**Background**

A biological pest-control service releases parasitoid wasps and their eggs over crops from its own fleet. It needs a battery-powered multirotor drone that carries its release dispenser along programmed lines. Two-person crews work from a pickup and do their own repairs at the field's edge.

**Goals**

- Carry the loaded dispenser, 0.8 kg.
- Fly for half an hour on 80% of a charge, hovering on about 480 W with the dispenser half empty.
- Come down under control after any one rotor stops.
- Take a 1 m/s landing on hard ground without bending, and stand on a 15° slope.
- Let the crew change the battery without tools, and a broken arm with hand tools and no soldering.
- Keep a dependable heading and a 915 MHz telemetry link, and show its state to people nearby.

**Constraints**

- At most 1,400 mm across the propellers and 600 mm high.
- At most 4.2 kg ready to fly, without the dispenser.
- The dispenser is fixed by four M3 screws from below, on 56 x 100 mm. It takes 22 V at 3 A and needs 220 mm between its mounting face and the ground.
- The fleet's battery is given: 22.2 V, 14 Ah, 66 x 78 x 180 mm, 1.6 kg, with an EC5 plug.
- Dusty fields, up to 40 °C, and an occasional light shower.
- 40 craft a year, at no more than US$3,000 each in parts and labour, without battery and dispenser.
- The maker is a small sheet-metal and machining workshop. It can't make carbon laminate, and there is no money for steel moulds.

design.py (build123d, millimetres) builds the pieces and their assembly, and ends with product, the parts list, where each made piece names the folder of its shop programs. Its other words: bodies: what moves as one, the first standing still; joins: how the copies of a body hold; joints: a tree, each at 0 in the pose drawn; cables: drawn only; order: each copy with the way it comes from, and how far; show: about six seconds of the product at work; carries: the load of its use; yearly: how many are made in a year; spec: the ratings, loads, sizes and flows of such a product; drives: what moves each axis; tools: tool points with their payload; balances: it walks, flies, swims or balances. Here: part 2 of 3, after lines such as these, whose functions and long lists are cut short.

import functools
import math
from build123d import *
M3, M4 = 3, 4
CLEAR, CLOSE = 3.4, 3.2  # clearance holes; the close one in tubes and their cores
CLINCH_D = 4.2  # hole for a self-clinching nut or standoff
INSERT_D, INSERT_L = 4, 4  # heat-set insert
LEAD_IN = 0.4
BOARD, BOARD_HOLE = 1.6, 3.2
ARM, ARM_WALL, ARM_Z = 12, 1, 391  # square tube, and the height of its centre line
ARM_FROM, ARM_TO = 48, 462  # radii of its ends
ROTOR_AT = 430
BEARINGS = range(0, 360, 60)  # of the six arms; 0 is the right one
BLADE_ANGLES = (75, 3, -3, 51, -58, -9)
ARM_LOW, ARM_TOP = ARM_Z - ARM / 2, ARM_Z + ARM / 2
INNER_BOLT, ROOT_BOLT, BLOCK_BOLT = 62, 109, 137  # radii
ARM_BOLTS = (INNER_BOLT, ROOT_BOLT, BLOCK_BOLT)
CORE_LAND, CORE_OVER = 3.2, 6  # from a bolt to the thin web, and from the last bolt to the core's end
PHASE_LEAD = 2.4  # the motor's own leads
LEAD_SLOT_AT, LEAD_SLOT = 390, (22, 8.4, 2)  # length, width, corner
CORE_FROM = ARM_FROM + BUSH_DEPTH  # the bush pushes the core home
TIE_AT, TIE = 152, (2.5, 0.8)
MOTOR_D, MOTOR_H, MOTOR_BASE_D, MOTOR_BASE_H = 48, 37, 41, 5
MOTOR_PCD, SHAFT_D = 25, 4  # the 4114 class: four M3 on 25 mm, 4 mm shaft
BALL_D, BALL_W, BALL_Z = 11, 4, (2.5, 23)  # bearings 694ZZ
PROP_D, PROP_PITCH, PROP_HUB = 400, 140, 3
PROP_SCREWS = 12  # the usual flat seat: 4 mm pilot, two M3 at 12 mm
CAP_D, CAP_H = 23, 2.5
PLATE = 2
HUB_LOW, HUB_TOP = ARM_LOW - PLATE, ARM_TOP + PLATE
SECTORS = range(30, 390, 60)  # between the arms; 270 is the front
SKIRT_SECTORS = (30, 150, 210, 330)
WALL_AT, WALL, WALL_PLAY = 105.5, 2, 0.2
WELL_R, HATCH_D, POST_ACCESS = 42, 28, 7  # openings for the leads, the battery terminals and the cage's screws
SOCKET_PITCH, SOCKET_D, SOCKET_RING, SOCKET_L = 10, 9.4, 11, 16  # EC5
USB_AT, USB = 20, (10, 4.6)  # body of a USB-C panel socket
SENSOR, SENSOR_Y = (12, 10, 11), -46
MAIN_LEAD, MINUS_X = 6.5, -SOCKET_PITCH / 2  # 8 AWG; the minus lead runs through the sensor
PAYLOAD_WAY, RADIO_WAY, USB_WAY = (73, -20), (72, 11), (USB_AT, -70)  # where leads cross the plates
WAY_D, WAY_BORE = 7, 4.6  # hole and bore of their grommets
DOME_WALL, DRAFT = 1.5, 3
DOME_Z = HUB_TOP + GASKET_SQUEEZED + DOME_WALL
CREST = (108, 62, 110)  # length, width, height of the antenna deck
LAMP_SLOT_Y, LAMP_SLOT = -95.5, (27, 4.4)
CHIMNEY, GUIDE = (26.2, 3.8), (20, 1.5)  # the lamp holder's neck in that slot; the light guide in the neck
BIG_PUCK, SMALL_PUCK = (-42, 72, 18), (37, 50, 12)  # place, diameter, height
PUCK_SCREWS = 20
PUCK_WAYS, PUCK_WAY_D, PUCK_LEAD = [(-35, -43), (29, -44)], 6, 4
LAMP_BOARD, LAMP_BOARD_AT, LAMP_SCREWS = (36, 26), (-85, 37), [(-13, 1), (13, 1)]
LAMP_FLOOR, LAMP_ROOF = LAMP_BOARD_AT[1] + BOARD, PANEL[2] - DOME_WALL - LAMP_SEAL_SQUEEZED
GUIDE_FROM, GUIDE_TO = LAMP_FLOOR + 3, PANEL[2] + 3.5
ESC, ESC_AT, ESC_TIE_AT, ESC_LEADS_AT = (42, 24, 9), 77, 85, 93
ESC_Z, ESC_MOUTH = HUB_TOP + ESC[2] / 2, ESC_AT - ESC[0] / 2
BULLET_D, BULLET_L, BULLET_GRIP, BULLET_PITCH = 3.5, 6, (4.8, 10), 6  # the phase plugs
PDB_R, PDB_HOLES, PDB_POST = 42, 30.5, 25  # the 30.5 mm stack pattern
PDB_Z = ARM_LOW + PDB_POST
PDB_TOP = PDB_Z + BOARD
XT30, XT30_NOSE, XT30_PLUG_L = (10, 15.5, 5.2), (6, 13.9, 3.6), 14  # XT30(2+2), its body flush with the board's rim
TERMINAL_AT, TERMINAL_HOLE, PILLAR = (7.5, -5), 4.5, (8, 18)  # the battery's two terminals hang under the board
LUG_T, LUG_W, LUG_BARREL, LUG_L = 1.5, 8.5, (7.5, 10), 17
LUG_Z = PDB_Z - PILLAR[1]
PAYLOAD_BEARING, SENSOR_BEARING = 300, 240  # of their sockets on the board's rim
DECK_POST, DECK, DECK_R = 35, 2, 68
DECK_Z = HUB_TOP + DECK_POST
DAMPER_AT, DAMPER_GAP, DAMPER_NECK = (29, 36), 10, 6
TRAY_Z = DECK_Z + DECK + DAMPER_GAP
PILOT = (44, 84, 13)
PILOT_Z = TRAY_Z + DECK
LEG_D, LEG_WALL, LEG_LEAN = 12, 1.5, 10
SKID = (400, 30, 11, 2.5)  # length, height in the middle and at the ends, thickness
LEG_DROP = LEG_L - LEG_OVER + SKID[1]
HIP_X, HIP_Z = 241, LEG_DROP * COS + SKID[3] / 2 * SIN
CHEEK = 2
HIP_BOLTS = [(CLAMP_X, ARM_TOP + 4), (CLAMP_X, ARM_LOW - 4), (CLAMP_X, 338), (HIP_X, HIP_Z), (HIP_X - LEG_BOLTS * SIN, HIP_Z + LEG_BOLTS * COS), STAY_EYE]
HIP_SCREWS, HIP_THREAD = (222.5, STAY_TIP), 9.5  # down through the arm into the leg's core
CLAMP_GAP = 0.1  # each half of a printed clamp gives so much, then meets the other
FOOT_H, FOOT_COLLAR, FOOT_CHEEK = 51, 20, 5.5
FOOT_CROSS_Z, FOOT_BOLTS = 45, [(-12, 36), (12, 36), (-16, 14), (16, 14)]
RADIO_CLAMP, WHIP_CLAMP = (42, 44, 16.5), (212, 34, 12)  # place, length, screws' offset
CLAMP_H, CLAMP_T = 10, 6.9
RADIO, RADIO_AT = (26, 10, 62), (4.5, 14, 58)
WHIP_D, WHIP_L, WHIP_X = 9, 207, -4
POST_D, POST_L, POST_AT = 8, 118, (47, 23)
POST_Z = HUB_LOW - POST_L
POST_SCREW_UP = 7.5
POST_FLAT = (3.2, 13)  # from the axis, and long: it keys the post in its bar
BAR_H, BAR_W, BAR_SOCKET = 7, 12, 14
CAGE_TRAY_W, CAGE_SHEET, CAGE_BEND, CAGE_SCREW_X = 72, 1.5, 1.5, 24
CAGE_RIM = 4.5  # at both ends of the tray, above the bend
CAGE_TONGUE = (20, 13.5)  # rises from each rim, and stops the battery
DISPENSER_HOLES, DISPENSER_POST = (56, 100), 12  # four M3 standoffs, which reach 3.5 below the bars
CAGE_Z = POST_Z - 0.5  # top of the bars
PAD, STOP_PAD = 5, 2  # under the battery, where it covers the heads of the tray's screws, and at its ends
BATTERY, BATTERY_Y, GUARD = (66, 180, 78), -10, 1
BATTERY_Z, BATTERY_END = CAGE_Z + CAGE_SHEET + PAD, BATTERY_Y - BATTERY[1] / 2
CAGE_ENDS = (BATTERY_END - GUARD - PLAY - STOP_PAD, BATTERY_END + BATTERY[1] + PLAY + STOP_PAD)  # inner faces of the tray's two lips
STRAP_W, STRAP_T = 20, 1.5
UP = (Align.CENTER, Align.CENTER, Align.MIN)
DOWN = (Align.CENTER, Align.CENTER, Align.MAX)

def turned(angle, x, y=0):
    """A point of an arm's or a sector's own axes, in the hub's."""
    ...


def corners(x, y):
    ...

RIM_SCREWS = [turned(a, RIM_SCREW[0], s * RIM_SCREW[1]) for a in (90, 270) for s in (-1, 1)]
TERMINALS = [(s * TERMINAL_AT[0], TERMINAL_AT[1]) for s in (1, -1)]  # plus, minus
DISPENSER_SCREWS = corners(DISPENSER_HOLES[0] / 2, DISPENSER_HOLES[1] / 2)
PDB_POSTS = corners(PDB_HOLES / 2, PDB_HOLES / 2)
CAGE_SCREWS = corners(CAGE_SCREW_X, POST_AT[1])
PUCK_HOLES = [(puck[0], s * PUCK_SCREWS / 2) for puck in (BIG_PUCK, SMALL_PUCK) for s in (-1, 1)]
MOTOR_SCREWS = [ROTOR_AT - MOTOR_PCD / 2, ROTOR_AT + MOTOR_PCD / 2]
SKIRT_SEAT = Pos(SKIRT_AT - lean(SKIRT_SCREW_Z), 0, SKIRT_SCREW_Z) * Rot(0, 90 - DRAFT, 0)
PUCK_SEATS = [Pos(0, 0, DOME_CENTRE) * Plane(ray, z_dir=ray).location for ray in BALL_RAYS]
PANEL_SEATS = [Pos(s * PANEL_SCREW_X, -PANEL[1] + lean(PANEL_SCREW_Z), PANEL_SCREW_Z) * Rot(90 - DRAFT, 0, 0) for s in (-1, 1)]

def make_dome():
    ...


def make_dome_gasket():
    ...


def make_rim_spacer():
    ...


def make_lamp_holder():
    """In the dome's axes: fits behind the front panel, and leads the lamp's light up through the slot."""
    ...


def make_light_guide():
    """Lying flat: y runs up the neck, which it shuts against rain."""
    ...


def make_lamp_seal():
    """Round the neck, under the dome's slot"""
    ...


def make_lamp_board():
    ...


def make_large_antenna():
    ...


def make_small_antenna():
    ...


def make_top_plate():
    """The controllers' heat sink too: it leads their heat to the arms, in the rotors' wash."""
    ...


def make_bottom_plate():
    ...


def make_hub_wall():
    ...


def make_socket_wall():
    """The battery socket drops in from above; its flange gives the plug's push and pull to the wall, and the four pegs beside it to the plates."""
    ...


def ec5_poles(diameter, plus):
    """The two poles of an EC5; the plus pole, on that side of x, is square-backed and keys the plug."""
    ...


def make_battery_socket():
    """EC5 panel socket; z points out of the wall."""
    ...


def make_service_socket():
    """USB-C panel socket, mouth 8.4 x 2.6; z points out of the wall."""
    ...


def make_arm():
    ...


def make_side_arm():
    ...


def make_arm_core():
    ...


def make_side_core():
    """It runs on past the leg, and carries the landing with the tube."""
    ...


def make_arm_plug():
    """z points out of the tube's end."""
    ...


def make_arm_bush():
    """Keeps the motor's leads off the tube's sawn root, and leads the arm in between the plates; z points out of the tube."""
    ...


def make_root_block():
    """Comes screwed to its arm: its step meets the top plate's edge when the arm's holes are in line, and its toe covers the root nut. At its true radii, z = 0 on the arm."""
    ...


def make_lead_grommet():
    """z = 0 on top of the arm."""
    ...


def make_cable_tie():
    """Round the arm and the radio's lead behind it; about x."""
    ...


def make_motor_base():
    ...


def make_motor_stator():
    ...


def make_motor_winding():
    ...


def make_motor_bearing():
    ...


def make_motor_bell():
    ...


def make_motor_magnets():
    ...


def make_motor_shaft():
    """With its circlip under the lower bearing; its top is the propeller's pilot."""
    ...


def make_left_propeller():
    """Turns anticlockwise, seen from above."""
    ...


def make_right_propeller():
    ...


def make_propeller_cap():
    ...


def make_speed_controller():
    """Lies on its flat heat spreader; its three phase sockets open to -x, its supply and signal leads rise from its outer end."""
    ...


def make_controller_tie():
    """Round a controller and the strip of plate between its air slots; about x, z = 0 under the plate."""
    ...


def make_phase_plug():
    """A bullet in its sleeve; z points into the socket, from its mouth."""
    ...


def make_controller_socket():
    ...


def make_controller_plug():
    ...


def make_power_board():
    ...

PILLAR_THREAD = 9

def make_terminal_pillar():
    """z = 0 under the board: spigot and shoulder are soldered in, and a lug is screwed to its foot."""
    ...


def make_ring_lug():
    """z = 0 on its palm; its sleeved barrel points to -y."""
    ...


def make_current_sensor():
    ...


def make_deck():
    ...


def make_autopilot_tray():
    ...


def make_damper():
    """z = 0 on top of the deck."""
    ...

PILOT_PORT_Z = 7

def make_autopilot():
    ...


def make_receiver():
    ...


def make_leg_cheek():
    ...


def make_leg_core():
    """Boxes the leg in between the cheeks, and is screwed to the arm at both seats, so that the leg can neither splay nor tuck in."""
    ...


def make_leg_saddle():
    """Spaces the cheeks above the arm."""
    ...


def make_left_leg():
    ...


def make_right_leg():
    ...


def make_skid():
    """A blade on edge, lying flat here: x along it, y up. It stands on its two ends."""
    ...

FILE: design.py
def make_foot_half():
    """Lying flat like the skid, z = 0 in its middle plane: two of them clamp the leg and the blade."""
    face = SKID[3] / 2
    with BuildPart() as foot:
        with BuildSketch(Plane.XY.offset(face)) as plan:
            Polygon((-24, 6), (24, 6), (24, 18), (17, 32), (17, 42), (-17, 42), (-17, 32), (-24, 18), align=None)
            fillet(plan.vertices(), 4)
        extrude(amount=FOOT_CHEEK)
        with BuildSketch(Plane.XZ.offset(-FOOT_H)):
            Circle(FOOT_COLLAR / 2 + 0.5)
            with Locations((0, face)):
                Rectangle(FOOT_COLLAR + 1, FOOT_COLLAR / 2 - face, align=(Align.CENTER, Align.MIN), mode=Mode.INTERSECT)
        extrude(amount=FOOT_H - SKID[1] + 3)
        with Locations(*[(x, y, CLAMP_GAP) for x, y in FOOT_BOLTS[:2]]):  # lands above the blade
            Cylinder(4, face, align=UP)
        with Locations(Pos(0, SKID[1]) * Rot(-90, 0, 0)):
            Cylinder(LEG_D / 2, FOOT_H, align=UP, mode=Mode.SUBTRACT)
        with Locations((0, FOOT_CROSS_Z), *FOOT_BOLTS):
            Hole(CLEAR / 2)
        with Locations(*[(x, y, face + FOOT_CHEEK) for x, y in FOOT_BOLTS[:2]]):
            Cylinder(4.6, 5, align=UP, mode=Mode.SUBTRACT)
    return foot.part


# ======== Radio; in the right leg's axes, z = 0 at the clamp ========

def clamp_half(clamp, side, boss):
    """Half a clamp round the leg, on the front (side -1) or the back (1), boss thick in its middle."""
    _, length, screws = clamp
    with BuildPart() as half:
        with BuildSketch(Plane.XZ.offset(-side * CLAMP_GAP)):
            SlotOverall(length, CLAMP_H)
        extrude(amount=-side * CLAMP_T)
        with BuildSketch(Plane.XY.offset(-CLAMP_H / 2)):
            Polygon((-9, side * CLAMP_GAP), (9, side * CLAMP_GAP), (9, side * CLAMP_T), (5, side * boss), (-5, side * boss), (-9, side * CLAMP_T), align=None)
        extrude(amount=CLAMP_H, dir=(0, 0, 1))
        Hole(LEG_D / 2)
        with Locations(*[Pos(s * screws, 0, 0) * Rot(90, 0, 0) for s in (-1, 1)]):
            Hole((CLEAR if side < 0 else INSERT_D) / 2)
    return half.part


CLAMP_BOSS = LEG_D / 2 + INSERT_L + 0.5


def clamp_bar(clamp):
    """The front half: its middle screw dips into a hole in the leg."""
    half = clamp_half(clamp, -1, CLAMP_BOSS)
    with BuildPart() as bar:
        add(half)
        with Locations(Rot(90, 0, 0)):
            Cylinder(INSERT_D / 2, 20, align=UP, mode=Mode.SUBTRACT)
    return bar.part


def make_radio_bar():
    return clamp_bar(RADIO_CLAMP)


def make_whip_bar():
    return clamp_bar(WHIP_CLAMP)


RADIO_BACK = RADIO_AT[1] - RADIO[1] / 2


def make_radio_holder():
    half = clamp_half(RADIO_CLAMP, 1, RADIO_BACK)
    with BuildPart() as holder:
        add(half)
        with BuildSketch(Plane.XZ.offset(-RADIO_BACK)) as plate:
            Polygon((-10, 19), (-2, 19), (-2, 13), (8, 13), (8, 21), (19, 21), (19, -46), (9, -57), (-10, -57), align=None)
            fillet(plate.vertices(), 3)
            with Locations((-7, -47)):
                Circle(10)
        extrude(amount=RADIO_BACK - LEG_D / 2 - 0.5)
    return holder.part


def make_whip_clip():
    half = clamp_half(WHIP_CLAMP, 1, RADIO_BACK)
    with BuildPart() as clip:
        add(half)
        with Locations((WHIP_X, RADIO_AT[1])):
            Cylinder(WHIP_D / 2 + 2.2, CLAMP_H)
            Hole(WHIP_D / 2 + 0.2)
        chamfer([e for e in clip.edges().filter_by(GeomType.CIRCLE) if abs(e.radius - WHIP_D / 2 - 0.2) < 0.01], LEAD_IN)
    return clip.part


def make_telemetry_radio():
    """Centred; its SMA socket points down."""
    with BuildPart() as radio:
        Box(*RADIO)
        fillet(radio.edges().filter_by(Axis.Y), 2)
        with Locations((WHIP_X - RADIO_AT[0], 0, -RADIO[2] / 2)):
            Cylinder(6.35 / 2, 6, align=DOWN)
    return radio.part


def make_whip():
    """z = 0 at the mouth of its SMA nut."""
    with BuildPart() as whip:
        Cylinder(WHIP_D / 2, WHIP_L, align=DOWN)
        fillet(whip.edges().group_by(Axis.Z)[0], 2)
        Cylinder(6.35 / 2, 6, align=DOWN, mode=Mode.SUBTRACT)
    return whip.part


# ======== Battery cage ========

POST_THREAD = 9


def make_cage_post():
    with BuildPart() as post:
        Cylinder(POST_D / 2, POST_L, align=UP)
        chamfer(post.edges().filter_by(GeomType.CIRCLE), LEAD_IN)
        with Locations((0, 0, POST_L)):
            Cylinder(M3 / 2, POST_THREAD, align=DOWN, mode=Mode.SUBTRACT)
            Cylinder(1.25, POST_THREAD + 2, align=DOWN, mode=Mode.SUBTRACT)
        with Locations((0, -POST_FLAT[0])):
            Box(POST_D, POST_D, POST_FLAT[1], align=(Align.CENTER, Align.MAX, Align.MIN), mode=Mode.SUBTRACT)
        with Locations(Pos(0, 0, POST_SCREW_UP) * Rot(90, 0, 0)):
            Cylinder(M3 / 2, 2 * POST_D, mode=Mode.SUBTRACT)
    return post.part


def make_cage_bar():
    """z = 0 on top, under the tray; each screw enters from -y, and draws its post's flat against the socket's."""
    floor = POST_Z - CAGE_Z
    with BuildPart() as bar:
        with BuildSketch(Plane.XZ) as side:
            with Locations((0, -BAR_H)):
                Rectangle(2 * POST_AT[0] + BAR_W, BAR_H + BAR_SOCKET, align=(Align.CENTER, Align.MIN))
            Rectangle(2 * POST_AT[0] - BAR_W, BAR_SOCKET, align=(Align.CENTER, Align.MIN), mode=Mode.SUBTRACT)
            fillet(side.vertices().group_by(Axis.Y)[0], 5)
            fillet(side.vertices().group_by(Axis.Y)[2], 3)
        extrude(amount=BAR_W / 2, both=True)
        with GridLocations(2 * POST_AT[0], 0, 2, 1):
            with Locations((0, 0, floor)):
                Cylinder(POST_D / 2 + 0.15, BAR_SOCKET, align=UP, mode=Mode.SUBTRACT)
            with Locations((0, -POST_FLAT[0], floor)):
                Box(POST_D, 1.5, POST_FLAT[1] - 0.5, align=(Align.CENTER, Align.MAX, Align.MIN))
            with Locations(Pos(0, 0, floor + POST_SCREW_UP) * Rot(90, 0, 0)):
                Hole(CLEAR / 2)
        chamfer(bar.edges().filter_by(GeomType.CIRCLE).group_by(Axis.Z)[-1], 0.6)
        with GridLocations(2 * CAGE_SCREW_X, 0, 2, 1):
            Hole(INSERT_D / 2)
    return bar.part


def tray_floor():
    """The battery tray between its two bends."""
    front, rear = CAGE_ENDS
    with BuildSketch() as floor:
        with Locations((0, (front + rear) / 2)):
            Rectangle(CAGE_TRAY_W, rear - front - 2 * CAGE_BEND)
        with GridLocations(BATTERY[0] + 10, 0, 2, 1):  # the strap lies in these notches
            RectangleRounded(10, STRAP_W + 3, 1, mode=Mode.SUBTRACT)
        with Locations((0, -64)):
            RectangleRounded(36, 46, 6, mode=Mode.SUBTRACT)
        with Locations((0, 54)):
            RectangleRounded(36, 26, 6, mode=Mode.SUBTRACT)
        RectangleRounded(30, 56, 6, mode=Mode.SUBTRACT)
        with Locations(*CAGE_SCREWS):
            Circle(CLEAR / 2, mode=Mode.SUBTRACT)
        with Locations(*DISPENSER_SCREWS):
            Circle(CLINCH_D / 2, mode=Mode.SUBTRACT)
    return floor.sketch


def tray_lip():
    """Each end of the tray, from its bend up."""
    with BuildSketch() as lip:
        Rectangle(CAGE_TRAY_W, CAGE_RIM, align=(Align.CENTER, Align.MIN))
        Rectangle(*CAGE_TONGUE, align=(Align.CENTER, Align.MIN))
        fillet([v for v in lip.vertices() if v.Y > 0], 3)
    return lip.sketch


def make_battery_tray():
    """The battery is lifted over the front lip and drops between the two."""
    floor, lip, rise = tray_floor(), tray_lip(), CAGE_SHEET + CAGE_BEND
    with BuildPart() as tray:
        extrude(floor, amount=CAGE_SHEET, dir=(0, 0, 1))
        for end, way in zip(CAGE_ENDS, (-1, 1)):
            with BuildSketch(Plane.YZ), Locations((end - way * CAGE_BEND, rise)):
                Circle(rise)
                Circle(CAGE_BEND, mode=Mode.SUBTRACT)
                Rectangle(rise, rise, align=(Align.MIN if way > 0 else Align.MAX, Align.MAX), mode=Mode.INTERSECT)
            extrude(amount=CAGE_TRAY_W / 2, both=True)
            with BuildSketch(Plane.XZ.offset(-end)), Locations((0, rise)):
                add(lip)
            extrude(amount=-way * CAGE_SHEET)
    return tray.part


def make_battery_pad():
    with BuildPart() as pad:
        with BuildSketch():
            RectangleRounded(BATTERY[0], BATTERY[1] - 6, 5)
        extrude(amount=PAD)
    return pad.part


def make_stop_pad():
    """Lines a lip of the tray, so that no metal meets the battery's soft case"""
    lip = tray_lip()
    with BuildPart() as pad:
        extrude(lip, amount=STOP_PAD, dir=(0, 0, 1))
    return pad.part


def make_battery():
    """Its leads leave the ridge on top of its front end."""
    with BuildPart() as battery:
        Box(*BATTERY, align=UP)
        fillet(battery.edges(), 4)
        with BuildPart() as ridge:
            with Locations((6, -BATTERY[1] / 2 + 9, BATTERY[2] - 1)):
                Box(44, 22, 10)
            fillet(ridge.edges(), 3)
    return battery.part


def make_battery_guard():
    """The oval patch that covers the cells' tabs; z points out of the battery's end."""
    with BuildPart() as guard:
        with BuildSketch():
            Ellipse(24, 38)
            Rectangle(48, 68, mode=Mode.INTERSECT)
        extrude(amount=GUARD)
    return guard.part


def make_battery_strap():
    """Round the battery, the pad and the tray; z = 0 under the tray."""
    high = CAGE_SHEET + PAD + BATTERY[2]
    with BuildPart() as strap:
        with BuildSketch(Plane.XZ) as loop:
            Rectangle(BATTERY[0], high, align=(Align.CENTER, Align.MIN))
            fillet(loop.vertices().group_by(Axis.Y)[-1], 4)
            inner = loop.face()
            offset(amount=STRAP_T)
            add(inner, mode=Mode.SUBTRACT)
            with Locations((BATTERY[0] / 2, high / 2)):  # its hook-and-loop lap, on the right, clear of the dispenser
                Rectangle(3 * STRAP_T, BATTERY[2] - 16, align=(Align.MIN, Align.CENTER))
        extrude(amount=STRAP_W / 2, both=True)
    return strap.part


def make_battery_plug():
    """EC5 plug; its two barrels point down from z = 0."""
    barrels = ec5_poles(7.8, -1)
    with BuildPart() as plug:
        with BuildSketch():
            SlotCenterToCenter(SOCKET_PITCH, SOCKET_D)
        extrude(amount=10)
        extrude(barrels, amount=11, dir=(0, 0, -1))
        with GridLocations(SOCKET_PITCH, 0, 2, 1):
            Cylinder(2.5, 11, align=DOWN, mode=Mode.SUBTRACT)
    return plug.part


def make_plug_boot():
    with BuildPart() as boot:
        for z, length, width in ((0, 23, 13), (13, 26, 14), (26, 18, 9)):
            with BuildSketch(Plane.XY.offset(z)):
                SlotOverall(length, width)
        loft(ruled=True)
        with BuildSketch():
            SlotCenterToCenter(SOCKET_PITCH, SOCKET_D)
        extrude(amount=10, mode=Mode.SUBTRACT)
    return boot.part


def make_lead_sleeve():
    """The white wrap that binds the battery's two leads."""
    with BuildPart() as sleeve:
        for z, length in ((0, 27), (8, 27), (19, 20)):
            with BuildSketch(Plane.XY.offset(z)):
                SlotOverall(length, 9)
        loft(ruled=True)
        with BuildSketch():
            SlotOverall(17, 6)
        extrude(amount=19, mode=Mode.SUBTRACT)
    return sleeve.part


def make_balance_plug():
    """Seven-way XH plug in its grip; its lead enters at z = 0."""
    with BuildPart() as plug:
        Box(22, 7, 25, align=DOWN)
        fillet(plug.edges().filter_by(Axis.Y), 2)
        with Locations((0, -3.5, -5), (0, -3.5, -16)):
            Box(15, 2, 2.5, mode=Mode.SUBTRACT)
        with Locations((0, 0, -25)), GridLocations(2.5, 0, 7, 1):
            Box(1.3, 1.3, 5, align=UP, mode=Mode.SUBTRACT)
    return plug.part


def make_payload_plug():
    """Three-pole plug of the dispenser, in its boot; its lead enters at z = 0."""
    with BuildPart() as plug:
        for z, length, width in ((0, 6, 5.5), (-30, 14, 8), (-32, 15, 9), (-47, 15, 9)):
            with BuildSketch(Plane.XY.offset(z)):
                RectangleRounded(length, width, 2)
        loft(ruled=True)
        with Locations((0, 0, -47)), GridLocations(4, 0, 3, 1):
            Cylinder(1.2, 7, align=UP, mode=Mode.SUBTRACT)
    return plug.part


def make_round_grommet(hole, bore, wall):
    """z = 0 on the side that it is pushed in from; without a bore it is a blind one."""
    r = hole / 2
    with BuildPart() as grommet:
        with BuildSketch(Plane.XZ):
            Polygon((bore / 2, -1.2), (r + 1.2, -1.2), (r + 1.2, 0), (r, 0), (r, wall), (r + 1.2, wall), (r + 0.6, wall + 1.2), (bore / 2, wall + 1.2), align=None)
        revolve(axis=Axis.Z)
    return grommet.part


# ======== Standard parts ========

BUTTON_HEADS = {M3: (5.7, 1.65, 2), M4: (7.6, 2.2, 2.5)}  # diameter, height, key


def make_button_screw(length, size=M3):
    head, high, key = BUTTON_HEADS[size]
    with BuildPart() as screw:
        with BuildSketch(Plane.XZ):
            with BuildLine():
                Polyline((0.2 * head, high), (0, high), (0, -length), (size / 2, -length), (size / 2, 0), (head / 2, 0), (head / 2, 0.15 * high))
                RadiusArc((head / 2, 0.15 * high), (0.2 * head, high), -size)
            make_face()
        revolve(axis=Axis.Z)
        with BuildSketch(Plane.XY.offset(0.36 * high)):
            RegularPolygon(0.49 * key, 6, major_radius=False)
        extrude(amount=high, mode=Mode.SUBTRACT)
    return screw.part


def make_cap_screw(length):
    with BuildPart() as screw:
        Cylinder(2.75, M3, align=UP)
        chamfer(screw.edges().group_by(Axis.Z)[-1], 0.3)
        Cylinder(M3 / 2, length, align=DOWN)
        with BuildSketch(Plane.XY.offset(1.35)):
            RegularPolygon(1.25, 6, major_radius=False)
        extrude(amount=2, mode=Mode.SUBTRACT)
    return screw.part


def make_lock_nut():
    with BuildPart() as nut:
        with BuildSketch():
            RegularPolygon(2.75, 6, major_radius=False)
        extrude(amount=2.4)
        Cylinder(2.5, 4, align=UP)
        Hole(M3 / 2)
    return nut.part


def make_insert():
    with BuildPart() as insert:
        Cylinder(INSERT_D / 2, INSERT_L, align=DOWN)
        Hole(M3 / 2)
    return insert.part


def make_standoff(length):
    with BuildPart() as standoff:
        with BuildSketch():
            RegularPolygon(2.75, 6, major_radius=False)
        extrude(amount=length)
        with Locations((0, 0, 0), (0, 0, length - 9)):
            Cylinder(M3 / 2, 9, align=UP, mode=Mode.SUBTRACT)
    return standoff.part


def make_clinch_nut():
    with BuildPart() as nut:
        Cylinder(3.15, 1.5, align=UP)
        Cylinder(CLINCH_D / 2, 0.9, align=DOWN)
        Hole(M3 / 2)
    return nut.part


def make_clinch_standoff():
    with BuildPart() as standoff:
        Cylinder(CLINCH_D / 2, DISPENSER_POST, align=UP)
        Hole(M3 / 2)
    return standoff.part


# ======== Places ========

FLIP = Rot(180, 0, 0)
FRONT, BACK = Rot(90, 0, 0), Rot(-90, 0, 0)  # z points to -y, or to +y
ARMS = [Rot(0, 0, a) for a in BEARINGS]
BAYS = [Rot(0, 0, a) for a in SECTORS]
PHASE_SEATS = [bay * Pos(ESC_MOUTH, k * BULLET_PITCH, ESC_Z) * Rot(0, 90, 0) for bay in BAYS for k in (-1, 0, 1)]
MOTORS = [arm * Pos(ROTOR_AT, 0, ARM_TOP) for arm in ARMS]
ROTORS = [motor * Rot(0, 0, blade - a) for motor, blade, a in zip(MOTORS, BLADE_ANGLES, BEARINGS)]
DOME = Pos(0, 0, DOME_Z)
SIDES = [Rot(0, 0, 0), Rot(0, 0, 180)]  # right, left
LEGS = [side * Pos(HIP_X, 0, HIP_Z) * Rot(0, -LEG_LEAN, 0) for side in SIDES]
FEET = [leg * Pos(0, 0, -LEG_DROP) * Rot(0, 0, 90) * FRONT for leg in LEGS]  # z points outward
HIP_SEATS = [Pos(s * x, 0, z) for s in (1, -1) for x, z in HIP_BOLTS]
CLAMPS = [LEGS[0] * Pos(0, 0, -clamp[0]) for clamp in (RADIO_CLAMP, WHIP_CLAMP)]
CLAMP_SEATS = [place * Pos(s * clamp[2], 0, 0) for place, clamp in zip(CLAMPS, (RADIO_CLAMP, WHIP_CLAMP)) for s in (-1, 1)]
LAMP_SEATS = [DOME * Pos(x, LAMP_BOARD_AT[0] + y, LAMP_BOARD_AT[1]) * FLIP for x, y in LAMP_SCREWS]
SKIRT_SEATS = [Rot(0, 0, a) * DOME * SKIRT_SEAT for a in SKIRT_SECTORS]
HANG_Y = BATTERY_END - 24  # the plane in which the battery's leads hang
BATTERY_PLUG = Pos(30, HANG_Y, 237) * Rot(0, -14, 0)
LEAD_SLEEVE = BATTERY_PLUG * Pos(0, 0, 28)
BALANCE_PLUG = Pos(-2, BATTERY_END - 10, 254) * Rot(0, 8, 0)
PAYLOAD_PLUG = Pos(55, -36, 321) * Rot(0, -22, 0)

if __name__ == "__main__":
    arm, side_arm, plug, block, grommet = make_arm(), make_side_arm(), make_arm_plug(), make_root_block(), make_lead_grommet()
    short_core, long_core, root_nut, dispenser_post = make_arm_core(), make_side_core(), make_clinch_nut(), make_clinch_standoff()
    esc_tie, bullet, esc_socket, esc_plug = make_controller_tie(), make_phase_plug(), make_controller_socket(), make_controller_plug()
    pillar, lug, terminal_screw = make_terminal_pillar(), make_ring_lug(), make_button_screw(8, M4)
    base, stator, winding, bearing = make_motor_base(), make_motor_stator(), make_motor_winding(), make_motor_bearing()
    bell, magnets, shaft, cap = make_motor_bell(), make_motor_magnets(), make_motor_shaft(), make_propeller_cap()
    left_prop, right_prop, wall, esc, damper = make_left_propeller(), make_right_propeller(), make_hub_wall(), make_speed_controller(), make_damper()
    cheek, core, saddle, skid, foot = make_leg_cheek(), make_leg_core(), make_leg_saddle(), make_skid(), make_foot_half()
    post, bar, nut, insert = make_cage_post(), make_cage_bar(), make_lock_nut(), make_insert()
    plate_grommet, dome_grommet = make_round_grommet(WAY_D, WAY_BORE, PLATE), make_round_grommet(PUCK_WAY_D, PUCK_LEAD, DOME_WALL)
    bush, spacer, stop_pad = make_arm_bush(), make_rim_spacer(), make_stop_pad()
    board_post, deck_post = make_standoff(PDB_POST), make_standoff(DECK_POST)
    button = {length: make_button_screw(length) for length in (5, 6, 8, 10, 12, 20, 22, 25)}
    socket_cap = {length: make_cap_screw(length) for length in (6, 10, 16)}
    foot_face = SKID[3] / 2 + FOOT_CHEEK
    assembly = Compound(children=[
        Pos(0, 0, HUB_LOW) * make_bottom_plate(),  # Bottom plate-1
        Pos(0, 0, ARM_TOP) * make_top_plate(),  # Top plate-1
        *[place * Pos(ROOT_BOLT, 0, HUB_TOP) * root_nut for place in ARMS],  # Root nut
        *[Rot(0, 0, a) * Pos(0, 0, ARM_LOW) * wall for a in (*SKIRT_SECTORS, 90)],  # Hub wall
        Rot(0, 0, 270) * Pos(0, 0, ARM_LOW) * make_socket_wall(),  # Socket wall-1
        Pos(0, -WALL_AT, ARM_Z) * FRONT * make_battery_socket(),  # Battery socket-1
        Pos(USB_AT, -WALL_AT, ARM_Z) * FRONT * make_service_socket(),  # Service socket-1
        *[Pos(x, y, ARM_TOP) * insert for x, y in RIM_SCREWS],  # Rim insert
        *[seat * Pos(0, 0, -DOME_WALL) * insert for seat in SKIRT_SEATS],  # Skirt insert
        Pos(*PAYLOAD_WAY, HUB_LOW) * plate_grommet,  # Lower grommet-1
        Pos(0, 0, HUB_LOW) * make_round_grommet(HATCH_D, 0, PLATE),  # Terminal cover-1
        *[Pos(x, y, HUB_TOP) * FLIP * plate_grommet for x, y in (PAYLOAD_WAY, RADIO_WAY, USB_WAY)],  # Upper grommet

        *[ARMS[k] * Pos(0, 0, ARM_Z) * side_arm for k in (0, 3)],  # Side arm
        *[ARMS[k] * Pos(0, 0, ARM_Z) * arm for k in (1, 2)],  # Rear arm
        *[ARMS[k] * Pos(0, 0, ARM_Z) * arm for k in (4, 5)],  # Front arm
        *[ARMS[k] * Pos(0, 0, ARM_Z) * long_core for k in (0, 3)],  # Side core
        *[ARMS[k] * Pos(0, 0, ARM_Z) * short_core for k in (1, 2, 4, 5)],  # Arm core
        *[place * Pos(ARM_TO, 0, ARM_Z) * Rot(0, 90, 0) * plug for place in ARMS],  # Arm plug
        *[place * Pos(ARM_FROM, 0, ARM_Z) * Rot(0, -90, 0) * bush for place in ARMS],  # Arm bush
        *[place * Pos(LEAD_SLOT_AT, 0, ARM_TOP) * grommet for place in ARMS],  # Lead grommet
        *[place * Pos(0, 0, ARM_TOP) * block for place in ARMS],  # Root block
        *[place * Pos(BLOCK_BOLT, 0, ARM_TOP) * FLIP * insert for place in ARMS],  # Block insert
        *[place * Pos(INNER_BOLT, 0, HUB_LOW) * FLIP * button[22] for place in ARMS],  # Inner bolt
        *[place * Pos(ROOT_BOLT, 0, HUB_LOW) * FLIP * button[20] for place in ARMS],  # Root bolt
        *[place * Pos(BLOCK_BOLT, 0, ARM_LOW) * FLIP * socket_cap[16] for place in ARMS],  # Block bolt
        Pos(TIE_AT, 0, ARM_Z) * make_cable_tie(),  # Cable tie-1

        *[place * base for place in MOTORS],  # Motor base
        *[place * stator for place in MOTORS],  # Motor stator
        *[place * winding for place in MOTORS],  # Motor winding
        *[place * Pos(0, 0, z) * bearing for place in MOTORS for z in BALL_Z],  # Motor bearing
        *[place * Pos(x, 0, ARM_TOP - ARM_WALL) * FLIP * button[5] for place in ARMS for x in MOTOR_SCREWS],  # Motor screw
        *[place * bell for place in ROTORS],  # Motor bell
        *[place * magnets for place in ROTORS],  # Motor magnets
        *[place * shaft for place in ROTORS],  # Motor shaft
        *[place * Pos(0, 0, MOTOR_H) * right_prop for place in ROTORS[0::2]],  # Clockwise propeller
        *[place * Pos(0, 0, MOTOR_H) * left_prop for place in ROTORS[1::2]],  # Anticlockwise propeller
        *[place * Pos(0, 0, MOTOR_H + PROP_HUB) * cap for place in ROTORS],  # Propeller cap
        *[place * Pos(s * PROP_SCREWS / 2, 0, MOTOR_H + PROP_HUB + CAP_H) * socket_cap[10] for place in ROTORS for s in (-1, 1)],  # Propeller screw

        *[bay * Pos(ESC_AT, 0, HUB_TOP) * esc for bay in BAYS],  # Speed controller
        *[bay * Pos(ESC_TIE_AT, 0, ARM_TOP) * esc_tie for bay in BAYS],  # Controller tie
        *[seat * bullet for seat in PHASE_SEATS],  # Phase plug
        *[bay * Pos(0, 0, PDB_TOP) * esc_socket for bay in BAYS],  # Controller socket
        *[bay * Pos(0, 0, PDB_TOP) * esc_plug for bay in BAYS],  # Controller plug
        *[Pos(x, y, PDB_Z) * pillar for x, y in TERMINALS],  # Terminal pillar
        *[Pos(x, y, LUG_Z) * lug for x, y in TERMINALS],  # Ring lug
        *[Pos(x, y, LUG_Z - LUG_T) * FLIP * terminal_screw for x, y in TERMINALS],  # Terminal screw
        Pos(MINUS_X, SENSOR_Y, ARM_LOW) * make_current_sensor(),  # Current sensor-1
        *[Pos(x, y, ARM_LOW) * board_post for x, y in PDB_POSTS],  # Board standoff
        *[Pos(x, y, HUB_LOW) * FLIP * button[8] for x, y in PDB_POSTS],  # Standoff screw
        Pos(0, 0, PDB_Z) * make_power_board(),  # Power board-1
        *[Pos(x, y, PDB_Z + BOARD) * button[8] for x, y in PDB_POSTS],  # Board screw
        *[place * Pos(INNER_BOLT, 0, HUB_TOP) * deck_post for place in ARMS],  # Deck standoff
        Pos(0, 0, DECK_Z) * make_deck(),  # Deck-1
        *[place * Pos(INNER_BOLT, 0, DECK_Z + DECK) * button[6] for place in ARMS],  # Deck screw
        Pos(0, 0, DECK_Z + DECK) * make_receiver(),  # Receiver-1
        *[Pos(x, y, DECK_Z + DECK) * damper for x, y in corners(*DAMPER_AT)],  # Damper
        Pos(0, 0, TRAY_Z) * make_autopilot_tray(),  # Autopilot tray-1
        Pos(0, 0, PILOT_Z) * make_autopilot(),  # Autopilot-1

        Pos(0, 0, HUB_TOP) * make_dome_gasket(),  # Dome gasket-1
        *[Pos(x, y, HUB_TOP) * spacer for x, y in RIM_SCREWS],  # Rim spacer
        DOME * make_dome(),  # Dome-1
        *[DOME * seat * FLIP * dome_grommet for seat in PUCK_SEATS],  # Dome grommet
        *[DOME * Pos(x, y) * button[10] for x, y in RIM_SCREWS],  # Rim screw
        *[seat * button[6] for seat in SKIRT_SEATS],  # Skirt screw
        DOME * Pos(BIG_PUCK[0], 0, CREST[2]) * make_large_antenna(),  # Large antenna-1
        DOME * Pos(SMALL_PUCK[0], 0, CREST[2]) * make_small_antenna(),  # Small antenna-1
        *[DOME * Pos(x, y, CREST[2] - DOME_WALL) * FLIP * button[6] for x, y in PUCK_HOLES],  # Antenna screw
        DOME * make_lamp_holder(),  # Lamp holder-1
        DOME * Pos(0, LAMP_SLOT_Y + GUIDE[1] / 2, GUIDE_FROM) * FRONT * make_light_guide(),  # Light guide-1
        DOME * Pos(0, LAMP_SLOT_Y, LAMP_ROOF) * make_lamp_seal(),  # Lamp seal-1
        *[DOME * seat * Pos(0, 0, -DOME_WALL) * insert for seat in PANEL_SEATS],  # Panel insert
        *[DOME * seat * socket_cap[6] for seat in PANEL_SEATS],  # Panel screw
        DOME * Pos(0, *LAMP_BOARD_AT) * make_lamp_board(),  # Lamp board-1
        *[seat * Pos(0, 0, -BOARD) * insert for seat in LAMP_SEATS],  # Lamp insert
        *[seat * button[6] for seat in LAMP_SEATS],  # Lamp screw

        *[side * Pos(0, y, 0) * FRONT * cheek for side in SIDES for y in (-ARM / 2, ARM / 2 + CHEEK)],  # Leg cheek
        *[side * FRONT * core for side in SIDES],  # Leg core
        *[side * FRONT * saddle for side in SIDES],  # Leg saddle
        *[side * Pos(x, 0, ARM_TOP) * button[20] for side in SIDES for x in HIP_SCREWS],  # Hip screw
        *[seat * Pos(0, -ARM / 2 - CHEEK, 0) * FRONT * button[22] for seat in HIP_SEATS],  # Hip bolt
        *[seat * Pos(0, ARM / 2 + CHEEK, 0) * BACK * nut for seat in HIP_SEATS],  # Hip nut
        LEGS[0] * make_right_leg(),  # Right leg-1

        LEGS[1] * make_left_leg(),  # Left leg-1
        *[place * Pos(0, 0, -SKID[3] / 2) * skid for place in FEET],  # Skid
        *[place * Rot(0, turn, 0) * foot for place in FEET for turn in (0, 180)],  # Foot half
        *[place * Pos(x, y, foot_face) * button[20] for place in FEET for x, y in FOOT_BOLTS],  # Foot bolt
        *[place * Pos(x, y, -foot_face) * FLIP * nut for place in FEET for x, y in FOOT_BOLTS],  # Foot nut
        *[place * Pos(0, FOOT_CROSS_Z, FOOT_COLLAR / 2) * button[25] for place in FEET],  # Ankle bolt
        *[place * Pos(0, FOOT_CROSS_Z, -FOOT_COLLAR / 2) * FLIP * nut for place in FEET],  # Ankle nut

        CLAMPS[0] * make_radio_holder(),  # Radio holder-1
        CLAMPS[0] * make_radio_bar(),  # Radio bar-1
        CLAMPS[1] * make_whip_clip(),  # Whip clip-1
        CLAMPS[1] * make_whip_bar(),  # Whip bar-1
        *[seat * Pos(0, CLAMP_GAP, 0) * FRONT * insert for seat in CLAMP_SEATS],  # Clamp insert
        *[seat * Pos(0, -CLAMP_GAP - CLAMP_T, 0) * FRONT * button[12] for seat in CLAMP_SEATS],  # Clamp screw
        *[place * Pos(0, -CLAMP_BOSS, 0) * FRONT * insert for place in CLAMPS],  # Dog insert
        *[place * Pos(0, -CLAMP_BOSS, 0) * FRONT * button[6] for place in CLAMPS],  # Dog screw
        LEGS[0] * Pos(*RADIO_AT[:2], -RADIO_AT[2]) * make_telemetry_radio(),  # Telemetry radio-1
        LEGS[0] * Pos(WHIP_X, RADIO_AT[1], -RADIO_AT[2] - RADIO[2] / 2) * make_whip(),  # Whip-1

        *[Pos(x, y, POST_Z) * SIDES[y > 0] * post for x, y in corners(*POST_AT)],  # Cage post
        *[Pos(x, y, ARM_LOW) * button[8] for x, y in corners(*POST_AT)],  # Post screw
        *[side * Pos(0, -POST_AT[1], CAGE_Z) * bar for side in SIDES],  # Cage bar
        *[Pos(x, y, POST_Z + POST_SCREW_UP) * (FRONT if y < 0 else BACK) * Pos(0, 0, BAR_W / 2) * button[10] for x, y in corners(*POST_AT)],  # Bar screw
        *[Pos(x, y, CAGE_Z) * insert for x, y in CAGE_SCREWS],  # Tray insert
        Pos(0, 0, CAGE_Z) * make_battery_tray(),  # Battery tray-1
        *[Pos(x, y, CAGE_Z + CAGE_SHEET) * button[6] for x, y in CAGE_SCREWS],  # Tray screw
        *[Pos(x, y, CAGE_Z + CAGE_SHEET) * FLIP * dispenser_post for x, y in DISPENSER_SCREWS],  # Dispenser standoff
        Pos(0, BATTERY_Y, CAGE_Z + CAGE_SHEET) * make_battery_pad(),  # Battery pad-1
        *[Pos(0, end, CAGE_Z + CAGE_SHEET + CAGE_BEND) * side * FRONT * stop_pad for end, side in zip(CAGE_ENDS, SIDES[::-1])],  # Stop pad
        Pos(0, BATTERY_Y, BATTERY_Z) * make_battery(),  # Battery-1
        Pos(2, BATTERY_END, BATTERY_Z + BATTERY[2] / 2 - 1) * FRONT * make_battery_guard(),  # Battery guard-1
        Pos(0, 0, CAGE_Z) * make_battery_strap(),  # Battery strap-1
        BATTERY_PLUG * make_battery_plug(),  # Battery plug-1
        BATTERY_PLUG * make_plug_boot(),  # Plug boot-1
        LEAD_SLEEVE * make_lead_sleeve(),  # Lead sleeve-1
        BALANCE_PLUG * make_balance_plug(),  # Balance plug-1
        PAYLOAD_PLUG * make_payload_plug(),  # Payload plug-1
    ])


# ======== Product ========

def made(name, material, finish, folder=None):
    return {name: {"folder": folder or name.lower().replace(" ", "_"), "material": material, "finish": finish}}


def bought(names, what, finish, **more):
    return {name: {"bought": what, "finish": finish, **more} for name in names.split(", ")}


def tapped(*holes, size=M3, pitch=0.5):
    return [{"male": False, "d": size, "pitch": pitch, "from": list(a), "to": list(b)} for a, b in holes]


ALU, TUBE, BENT = "aluminium 6061-T6", "aluminium 6063-T6", "aluminium 5052-H32"
BLACK, PRINTED, STEEL = "black anodised", "#1b1b1d plastic", "stainless steel"
MOTOR = "brushless outrunner motor 4114, 400 rpm/V, 24 V 22 A 500 W"
# A plain flight pack, with no circuit that could cut it off in the air: the autopilot watches its voltage and current, the charger its cells
PACK = "lithium polymer battery 6S 22.2 V 14 Ah 15C"
EC5 = "EC5 plug 120 A, 150 A for seconds, with boot"
PIECES = {
    **made("Dome", "ASA", "#ff8a00 plastic"),
    **made("Dome gasket", "foam", "black foam"),
    **made("Lamp seal", "foam", "black foam"),
    **made("Light guide", "acrylic", "clear"),
    **made("Top plate", ALU, BLACK),
    **made("Bottom plate", ALU, BLACK),
    **made("Side arm", ALU, BLACK),
    **made("Front arm", TUBE, BLACK, "arm"),
    **made("Rear arm", TUBE, "#eceef0 anodised", "arm"),  # clear anodised, for white
    **made("Arm core", ALU, "aluminium"),
    **made("Side core", ALU, "aluminium"),
    **made("Propeller cap", ALU, "#c98f62 anodised"),
    **made("Leg cheek", ALU, BLACK),
    **made("Leg core", ALU, BLACK),
    **made("Right leg", ALU, BLACK),
    **made("Left leg", ALU, BLACK),
    **made("Skid", ALU, BLACK),
    **made("Cage post", ALU, BLACK),
    **made("Battery tray", BENT, BLACK),
    **made("Battery pad", "foam", "black foam"),
    **made("Stop pad", "foam", "black foam"),
    **made("Deck", "ABS", "black plastic"),
    **made("Autopilot tray", "ABS", "black plastic"),
    **made("Power board", "FR4", "green"),
    **made("Lamp board", "FR4", "green"),
    **{name: spec for name in ("Hub wall", "Socket wall", "Root block", "Arm plug", "Arm bush", "Lamp holder", "Leg saddle", "Foot half", "Radio holder", "Radio bar",
                               "Whip clip", "Whip bar", "Cage bar") for spec in made(name, "PA12", PRINTED).values()},

    **bought("Motor base", MOTOR, BLACK, material="aluminium", grams=17, threads=tapped(*[((x, 0, 0), (x, 0, MOTOR_BASE_H)) for x in (-MOTOR_PCD / 2, MOTOR_PCD / 2)])),
    **bought("Motor stator", MOTOR, "steel", material="electrical steel", grams=50),
    **bought("Motor winding", MOTOR, "copper", material="copper", grams=28),
    **bought("Motor bearing", MOTOR, STEEL, material="bearing steel", grams=1.8),
    **bought("Motor bell", MOTOR, BLACK, material="aluminium", grams=28, threads=tapped(*[((x, 0, MOTOR_H), (x, 0, MOTOR_H - 6)) for x in (-PROP_SCREWS / 2, PROP_SCREWS / 2)])),
    **bought("Motor magnets", MOTOR, "nickel", material="neodymium", grams=20),
    **bought("Motor shaft", MOTOR, STEEL, material="stainless steel 420", grams=4),
    **bought("Clockwise propeller", "carbon propeller 400 x 140, clockwise", "#2b323d plastic", material="carbon fibre", grams=22),
    **bought("Anticlockwise propeller", "carbon propeller 400 x 140, anticlockwise", "#2b323d plastic", material="carbon fibre", grams=22),
    **bought("Speed controller", "brushless speed controller 6S 40 A with aluminium heat spreader", "#24408e plastic", grams=20),
    **bought("Phase plug", "bullet plug 3.5 mm 40 A, sleeved", "black plastic", material="brass", grams=0.6),
    **bought("Controller socket", "XT30(2+2) board socket 15 A, 30 A for seconds", "yellow plastic", material="PA6", grams=1.6),
    **bought("Controller plug", "XT30(2+2) plug 15 A, 30 A for seconds", "yellow plastic", material="PA6", grams=1.6),
    **bought("Terminal pillar", "solder terminal pillar M4 x 18", "tin", material="brass", threads=tapped(((0, 0, -PILLAR[1]), (0, 0, PILLAR_THREAD - PILLAR[1])), size=M4, pitch=0.7)),
    **bought("Ring lug", "ring terminal M4 for 8 AWG, sleeved", "tin", material="copper", grams=3),
    **bought("Current sensor", "Hall current sensor 150 A, 5 V, output to 3.3 V", "blue plastic", grams=5),
    **bought("Autopilot", "autopilot 5 V 2 W with gyroscopes, accelerometers and barometer", "#d8d8d4 plastic", grams=33),
    **bought("Receiver", "control receiver 2.4 GHz, 5 V", "black plastic", grams=10),
    **bought("Telemetry radio", "telemetry radio 915 MHz, 5 V", "black plastic", grams=16,
             threads=[{"male": True, "d": 6.35, "pitch": 0.706, "from": [WHIP_X - RADIO_AT[0], 0, -RADIO[2] / 2], "to": [WHIP_X - RADIO_AT[0], 0, -RADIO[2] / 2 - 6]}]),
    **bought("Whip", "whip antenna 915 MHz, SMA", "black plastic", grams=16, threads=[{"male": False, "d": 6.35, "pitch": 0.706, "from": [0, 0, 0], "to": [0, 0, -6]}]),
    **bought("Large antenna", "GNSS receiver with compass and safety button, 5 V", "#1d2126 plastic", grams=49,
             threads=tapped(*[((0, y, 0), (0, y, 6)) for y in (-PUCK_SCREWS / 2, PUCK_SCREWS / 2)])),
    **bought("Small antenna", "GNSS receiver with compass, 5 V", "#1d2126 plastic", grams=26, threads=tapped(*[((0, y, 0), (0, y, 6)) for y in (-PUCK_SCREWS / 2, PUCK_SCREWS / 2)])),
    **bought("Battery", PACK, "#8d9194 plastic", grams=1600),
    **bought("Battery guard", PACK, "black plastic", grams=3),
    **bought("Battery plug", EC5, "#2a3a8c plastic", grams=6),
    **bought("Plug boot", EC5, "black plastic", grams=3),
    **bought("Lead sleeve", "cable tag", "white plastic", grams=1),  # a soft label wound round both leads
    **bought("Balance plug", "XH balance plug, 7-way", "white plastic", grams=2),
    **bought("Payload plug", "three-pole plug 15 A with boot", "black plastic", grams=5),
    **bought("Battery socket", "EC5 panel socket 120 A, 150 A for seconds", "#2a3a8c plastic", material="PA6", grams=7),
    **bought("Service socket", "USB-C panel socket", "grey plastic", material="PA6", grams=3),
    **bought("Battery strap", "hook-and-loop strap 20 x 400", "black fabric", material="fabric", grams=9),
    **bought("Cable tie, Controller tie", "cable tie 2.5 x 100", "black plastic", material="PA6", grams=0.3, flexible=True),
    **bought("Lead grommet", "oblong grommet 22 x 8", "black rubber", material="rubber"),
    **bought("Lower grommet, Upper grommet", "grommet 7 x 4.6", "black rubber", material="rubber"),
    **bought("Terminal cover", "blind grommet 28", "black rubber", material="rubber"),
    **bought("Dome grommet", "grommet 6 x 3.5", "black rubber", material="rubber"),  # drawn as its 4 mm lead stretches it
    **bought("Rim spacer", "spacer 6 x 3.2 x 2", "aluminium", material="aluminium"),
    **bought("Damper", "vibration damper ball 13 x 10", "blue rubber", material="silicone"),
    **bought("Board standoff", "hexagon standoff M3 x 25", "black plastic", material="PA6", threads=tapped(((0, 0, 0), (0, 0, 9)), ((0, 0, PDB_POST), (0, 0, PDB_POST - 9)))),
    **bought("Deck standoff", "hexagon standoff M3 x 35", "#b3202a anodised", material="aluminium", threads=tapped(((0, 0, 0), (0, 0, 9)), ((0, 0, DECK_POST), (0, 0, DECK_POST - 9)))),
    **bought("Root nut", "CLINCH M3", "zinc steel"),
    **bought("Dispenser standoff", f"STANDOFF M3x{DISPENSER_POST}", "blackened steel"),
    **bought("Rim insert, Skirt insert, Block insert, Panel insert, Lamp insert, Clamp insert, Dog insert, Tray insert", "INSERT M3x4", "brass"),
    **bought("Hip nut, Foot nut, Ankle nut", "ISO10511 M3", STEEL),
    # Every screw that has no lock nut has a nylon locking patch on its thread
    **bought("Motor screw", "ISO7380 M3x5", STEEL),
    **bought("Deck screw, Skirt screw, Antenna screw, Lamp screw, Dog screw, Tray screw", "ISO7380 M3x6", STEEL),
    **bought("Standoff screw, Board screw, Post screw", "ISO7380 M3x8", STEEL),
    **bought("Rim screw, Bar screw", "ISO7380 M3x10", STEEL),
    **bought("Clamp screw", "ISO7380 M3x12", STEEL),
    **bought("Foot bolt, Root bolt", "ISO7380 M3x20", STEEL),
    **bought("Hip screw", "ISO7380 M3x20", "blackened steel"),
    **bought("Inner bolt, Hip bolt", "ISO7380 M3x22", STEEL),
    **bought("Ankle bolt", "ISO7380 M3x25", STEEL),
    **bought("Terminal screw", "ISO7380 M4x8", STEEL),
    **bought("Panel screw", "ISO4762 M3x6", STEEL),
    **bought("Propeller screw", "ISO4762 M3x10", STEEL),
    **bought("Block bolt", "ISO4762 M3x16", STEEL),
}


def copies(name, *numbers):
    return [f"{name}-{n}" for n in numbers]


def every(name, count):
    return copies(name, *range(1, count + 1))


def pair(name, k):
    """The two copies of the k-th arm or side."""
    return copies(name, 2 * k - 1, 2 * k)


SIX = range(1, 7)
ARM_COPIES = ["Side arm-1", "Rear arm-1", "Rear arm-2", "Side arm-2", "Front arm-1", "Front arm-2"]
CORE_COPIES = ["Side core-1", "Arm core-1", "Arm core-2", "Side core-2", "Arm core-3", "Arm core-4"]
LEG_COPIES = ["Right leg-1", "Left leg-1"]
PROPELLERS = [f"{hand} propeller-{n}" for n in (1, 2, 3) for hand in ("Clockwise", "Anticlockwise")]
BELLS = [[f"Motor {part}-{k}" for part in ("bell", "magnets", "shaft")] for k in SIX]
STATORS = [[f"Motor {part}-{k}" for part in ("base", "stator", "winding")] + pair("Motor bearing", k) for k in SIX]
INSERTS = {"Hub wall-5": pair("Rim insert", 1), "Socket wall-1": pair("Rim insert", 2), **{f"Hub wall-{k}": [f"Skirt insert-{k}"] for k in range(1, 5)},
           **{f"Root block-{k}": [f"Block insert-{k}"] for k in SIX}, "Lamp holder-1": every("Panel insert", 2) + every("Lamp insert", 2),
           "Radio holder-1": pair("Clamp insert", 1), "Whip clip-1": pair("Clamp insert", 2), "Radio bar-1": ["Dog insert-1"], "Whip bar-1": ["Dog insert-2"],
           "Cage bar-1": pair("Tray insert", 1), "Cage bar-2": pair("Tray insert", 2)}
JOINS = [
    # The knurled inserts are melted in, not pressed cold
    *[[insert, host, "press"] for host, inserts in INSERTS.items() for insert in inserts],
    *[[nut, "Top plate-1", "press"] for nut in every("Root nut", 6)], *[[standoff, "Battery tray-1", "press"] for standoff in every("Dispenser standoff", 4)],
    *[[part, "Power board-1", "solder"] for part in every("Controller socket", 6) + every("Terminal pillar", 2)],
    # A plug's sprung contacts grip its socket; it pulls out by hand
    *[[f"Controller plug-{k}", f"Controller socket-{k}", "press"] for k in SIX],
    *[[f"Phase plug-{3 * k - n}", f"Speed controller-{k}", "press"] for k in SIX for n in range(3)],
    # The bushes are set in silicone, and pull out for a change of motor
    *[[f"Arm {end}-{k}", ARM_COPIES[k - 1], "glue"] for k in SIX for end in ("plug", "bush")],
    *[[f"Lead grommet-{k}", ARM_COPIES[k - 1], "snap"] for k in SIX],
    ["Lower grommet-1", "Bottom plate-1", "snap"], ["Terminal cover-1", "Bottom plate-1", "snap"], *[[grommet, "Top plate-1", "snap"] for grommet in every("Upper grommet", 3)],
    *[[grommet, "Dome-1", "snap"] for grommet in every("Dome grommet", 2)],
    *[[damper, plate, "snap"] for damper in every("Damper", 4) for plate in ("Deck-1", "Autopilot tray-1")],
    ["Service socket-1", "Socket wall-1", "glue"], ["Light guide-1", "Lamp holder-1", "glue"],
    # The rest of what is listed as glued is on double-sided tape (heat-conducting under the controllers) and peels off for a change
    *[[controller, "Top plate-1", "glue"] for controller in every("Speed controller", 6)],
    ["Current sensor-1", "Bottom plate-1", "glue"], ["Receiver-1", "Deck-1", "glue"], ["Autopilot-1", "Autopilot tray-1", "glue"],
    ["Telemetry radio-1", "Radio holder-1", "glue"], ["Battery pad-1", "Battery tray-1", "glue"], ["Dome gasket-1", "Top plate-1", "glue"],
    ["Lamp seal-1", "Lamp holder-1", "glue"], ["Battery guard-1", "Battery-1", "glue"], *[[pad, "Battery tray-1", "glue"] for pad in every("Stop pad", 2)],
    # The strap closes by hook and loop and the ties by their ratchets
    ["Battery strap-1", "Battery-1", "tie"], ["Battery strap-1", "Battery tray-1", "tie"], ["Cable tie-1", "Side arm-1", "tie"],
    *[[f"Controller tie-{k}", held, "tie"] for k in SIX for held in (f"Speed controller-{k}", "Top plate-1")],
]


def lead(d, finish, *way):
    """A cable through the corners of its way, each rounded to a little over three diameters."""
    way, radius = [Vector(p.position if isinstance(p, Location) else p) for p in way], 3.15 * d
    legs = [(b - a).normalized() for a, b in zip(way, way[1:])]
    through = [(way[0], legs[0])]
    for corner, u, v in zip(way[1:], legs, legs[1:]):
        half = math.radians(u.get_angle(v)) / 2
        reach, bulge = radius * math.tan(half), radius * (1 / math.cos(half) - 1)
        through += [(corner - u * reach, u), (corner + (v - u).normalized() * bulge, (u + v).normalized()), (corner + v * reach, v)]
    through.append((way[-1], legs[-1]))
    return {"d": d, "finish": finish, "through": [["frame", [round(c, 2) for c in p], [round(c, 3) for c in u]] for p, u in through]}


def phase_lead(bearing, k):
    """Lead k (-1, 0, 1) of a motor: from its plug down the hub's well, through the bush, along the core's channels and the arm, and up through the grommet."""
    arm, sector, (side, z) = Rot(0, 0, bearing), Rot(0, 0, bearing + 30), {-1: (-1, 0), 0: (1, 1.3), 1: (1, -1.3)}[k]
    entry, y, spread, outlet = side * 2.7, side * 3.7, k * (PHASE_LEAD + 0.05), ARM_TOP + 2.7
    end = (ARM_BOLTS if bearing % 180 else HIP_SCREWS)[-1] + CORE_OVER
    return lead(PHASE_LEAD, "black rubber", sector * Pos(ESC_MOUTH - BULLET_GRIP[1], k * BULLET_PITCH, ESC_Z), sector * Pos(34, k * BULLET_PITCH, ESC_Z),
                arm * Pos(38, entry, ARM_Z + z), arm * Pos(CORE_FROM + 1, entry, ARM_Z + z), arm * Pos(INNER_BOLT - CORE_LAND - 1, y, ARM_Z + z),
                arm * Pos(end + 4, y, ARM_Z + z), arm * Pos(end + 40, spread, ARM_Z + z), arm * Pos(LEAD_SLOT_AT - 8, spread, ARM_Z),
                arm * Pos(LEAD_SLOT_AT + 6, spread, outlet), arm * Pos(ROTOR_AT - MOTOR_BASE_D / 2 - 1.5, spread, outlet))


def controller_lead(bay, d, finish, y):
    """From a controller's outer end to its plug, in a bow that leaves slack to pull the plug."""
    back, level, over = PDB_R + XT30_PLUG_L, PDB_TOP + XT30[2] / 2, PDB_TOP + 13
    return lead(d, finish, *[bay * Pos(u, y, z) for u, z in ((ESC_LEADS_AT, HUB_TOP + ESC[2]), (ESC_LEADS_AT, over), (back + 22, over), (back + 12, level), (back, level))])


def main_lead(side, finish):
    """From the battery socket to its lug."""
    pole, lug = side * SOCKET_PITCH / 2, (side * TERMINAL_AT[0], TERMINAL_AT[1] - LUG_L)
    return lead(MAIN_LEAD, finish, (pole, SOCKET_L - WALL_AT, ARM_Z), (pole, lug[1] - 15, ARM_Z), (lug[0], lug[1] - 4, ARM_Z), (*lug, ARM_Z))


def antenna_lead(start, seat, side):
    """Through its grommet, then once round under the crown: slack to lift the dome and reach the plug."""
    inside = (DOME * seat * Pos(0, 0, -13)).position
    return lead(PUCK_LEAD, "black rubber", start, DOME * seat * Pos(0, 0, 27), inside, (inside.X, 42, inside.Z), (side * 54, 38, PORT_Z + 10), (side * 48, -25, PORT_Z),
                (side * PILOT_SIDE, -25, PORT_Z))


PORT_Z, PILOT_TOP = PILOT_Z + PILOT_PORT_Z, PILOT_Z + PILOT[2] + 2
PILOT_SIDE, PILOT_END = PILOT[0] / 2 + 1, PILOT[1] / 2 + 1
PUCK_Z, LEADS_Z = DOME_Z + CREST[2], BATTERY_Z + BATTERY[2]
PAYLOAD_PORT, SENSOR_PORT = Rot(0, 0, PAYLOAD_BEARING) * Pos(PDB_R - 1, 0, PDB_TOP + 3.5), Rot(0, 0, SENSOR_BEARING) * Pos(PDB_R - 1.5, 0, PDB_TOP + 2.2)
SENSOR_RISER = turned(SENSOR_BEARING, 37, -9)
SENSOR_OUTLET = Pos(MINUS_X - SENSOR[0] / 2 + 1, SENSOR_Y + SENSOR[1] / 2, ARM_LOW + 2)
LAMP_PLUG = (0, 8)  # on the lamp board
LAMP_LEAD = (LAMP_PLUG[0], LAMP_BOARD_AT[0] + LAMP_PLUG[1])
RADIO_RISER, USB_RISER = (RADIO_WAY[0] - 0.7, RADIO_WAY[1]), (USB_WAY[0], USB_WAY[1] + 0.7)  # off centre, as they bend under their grommets
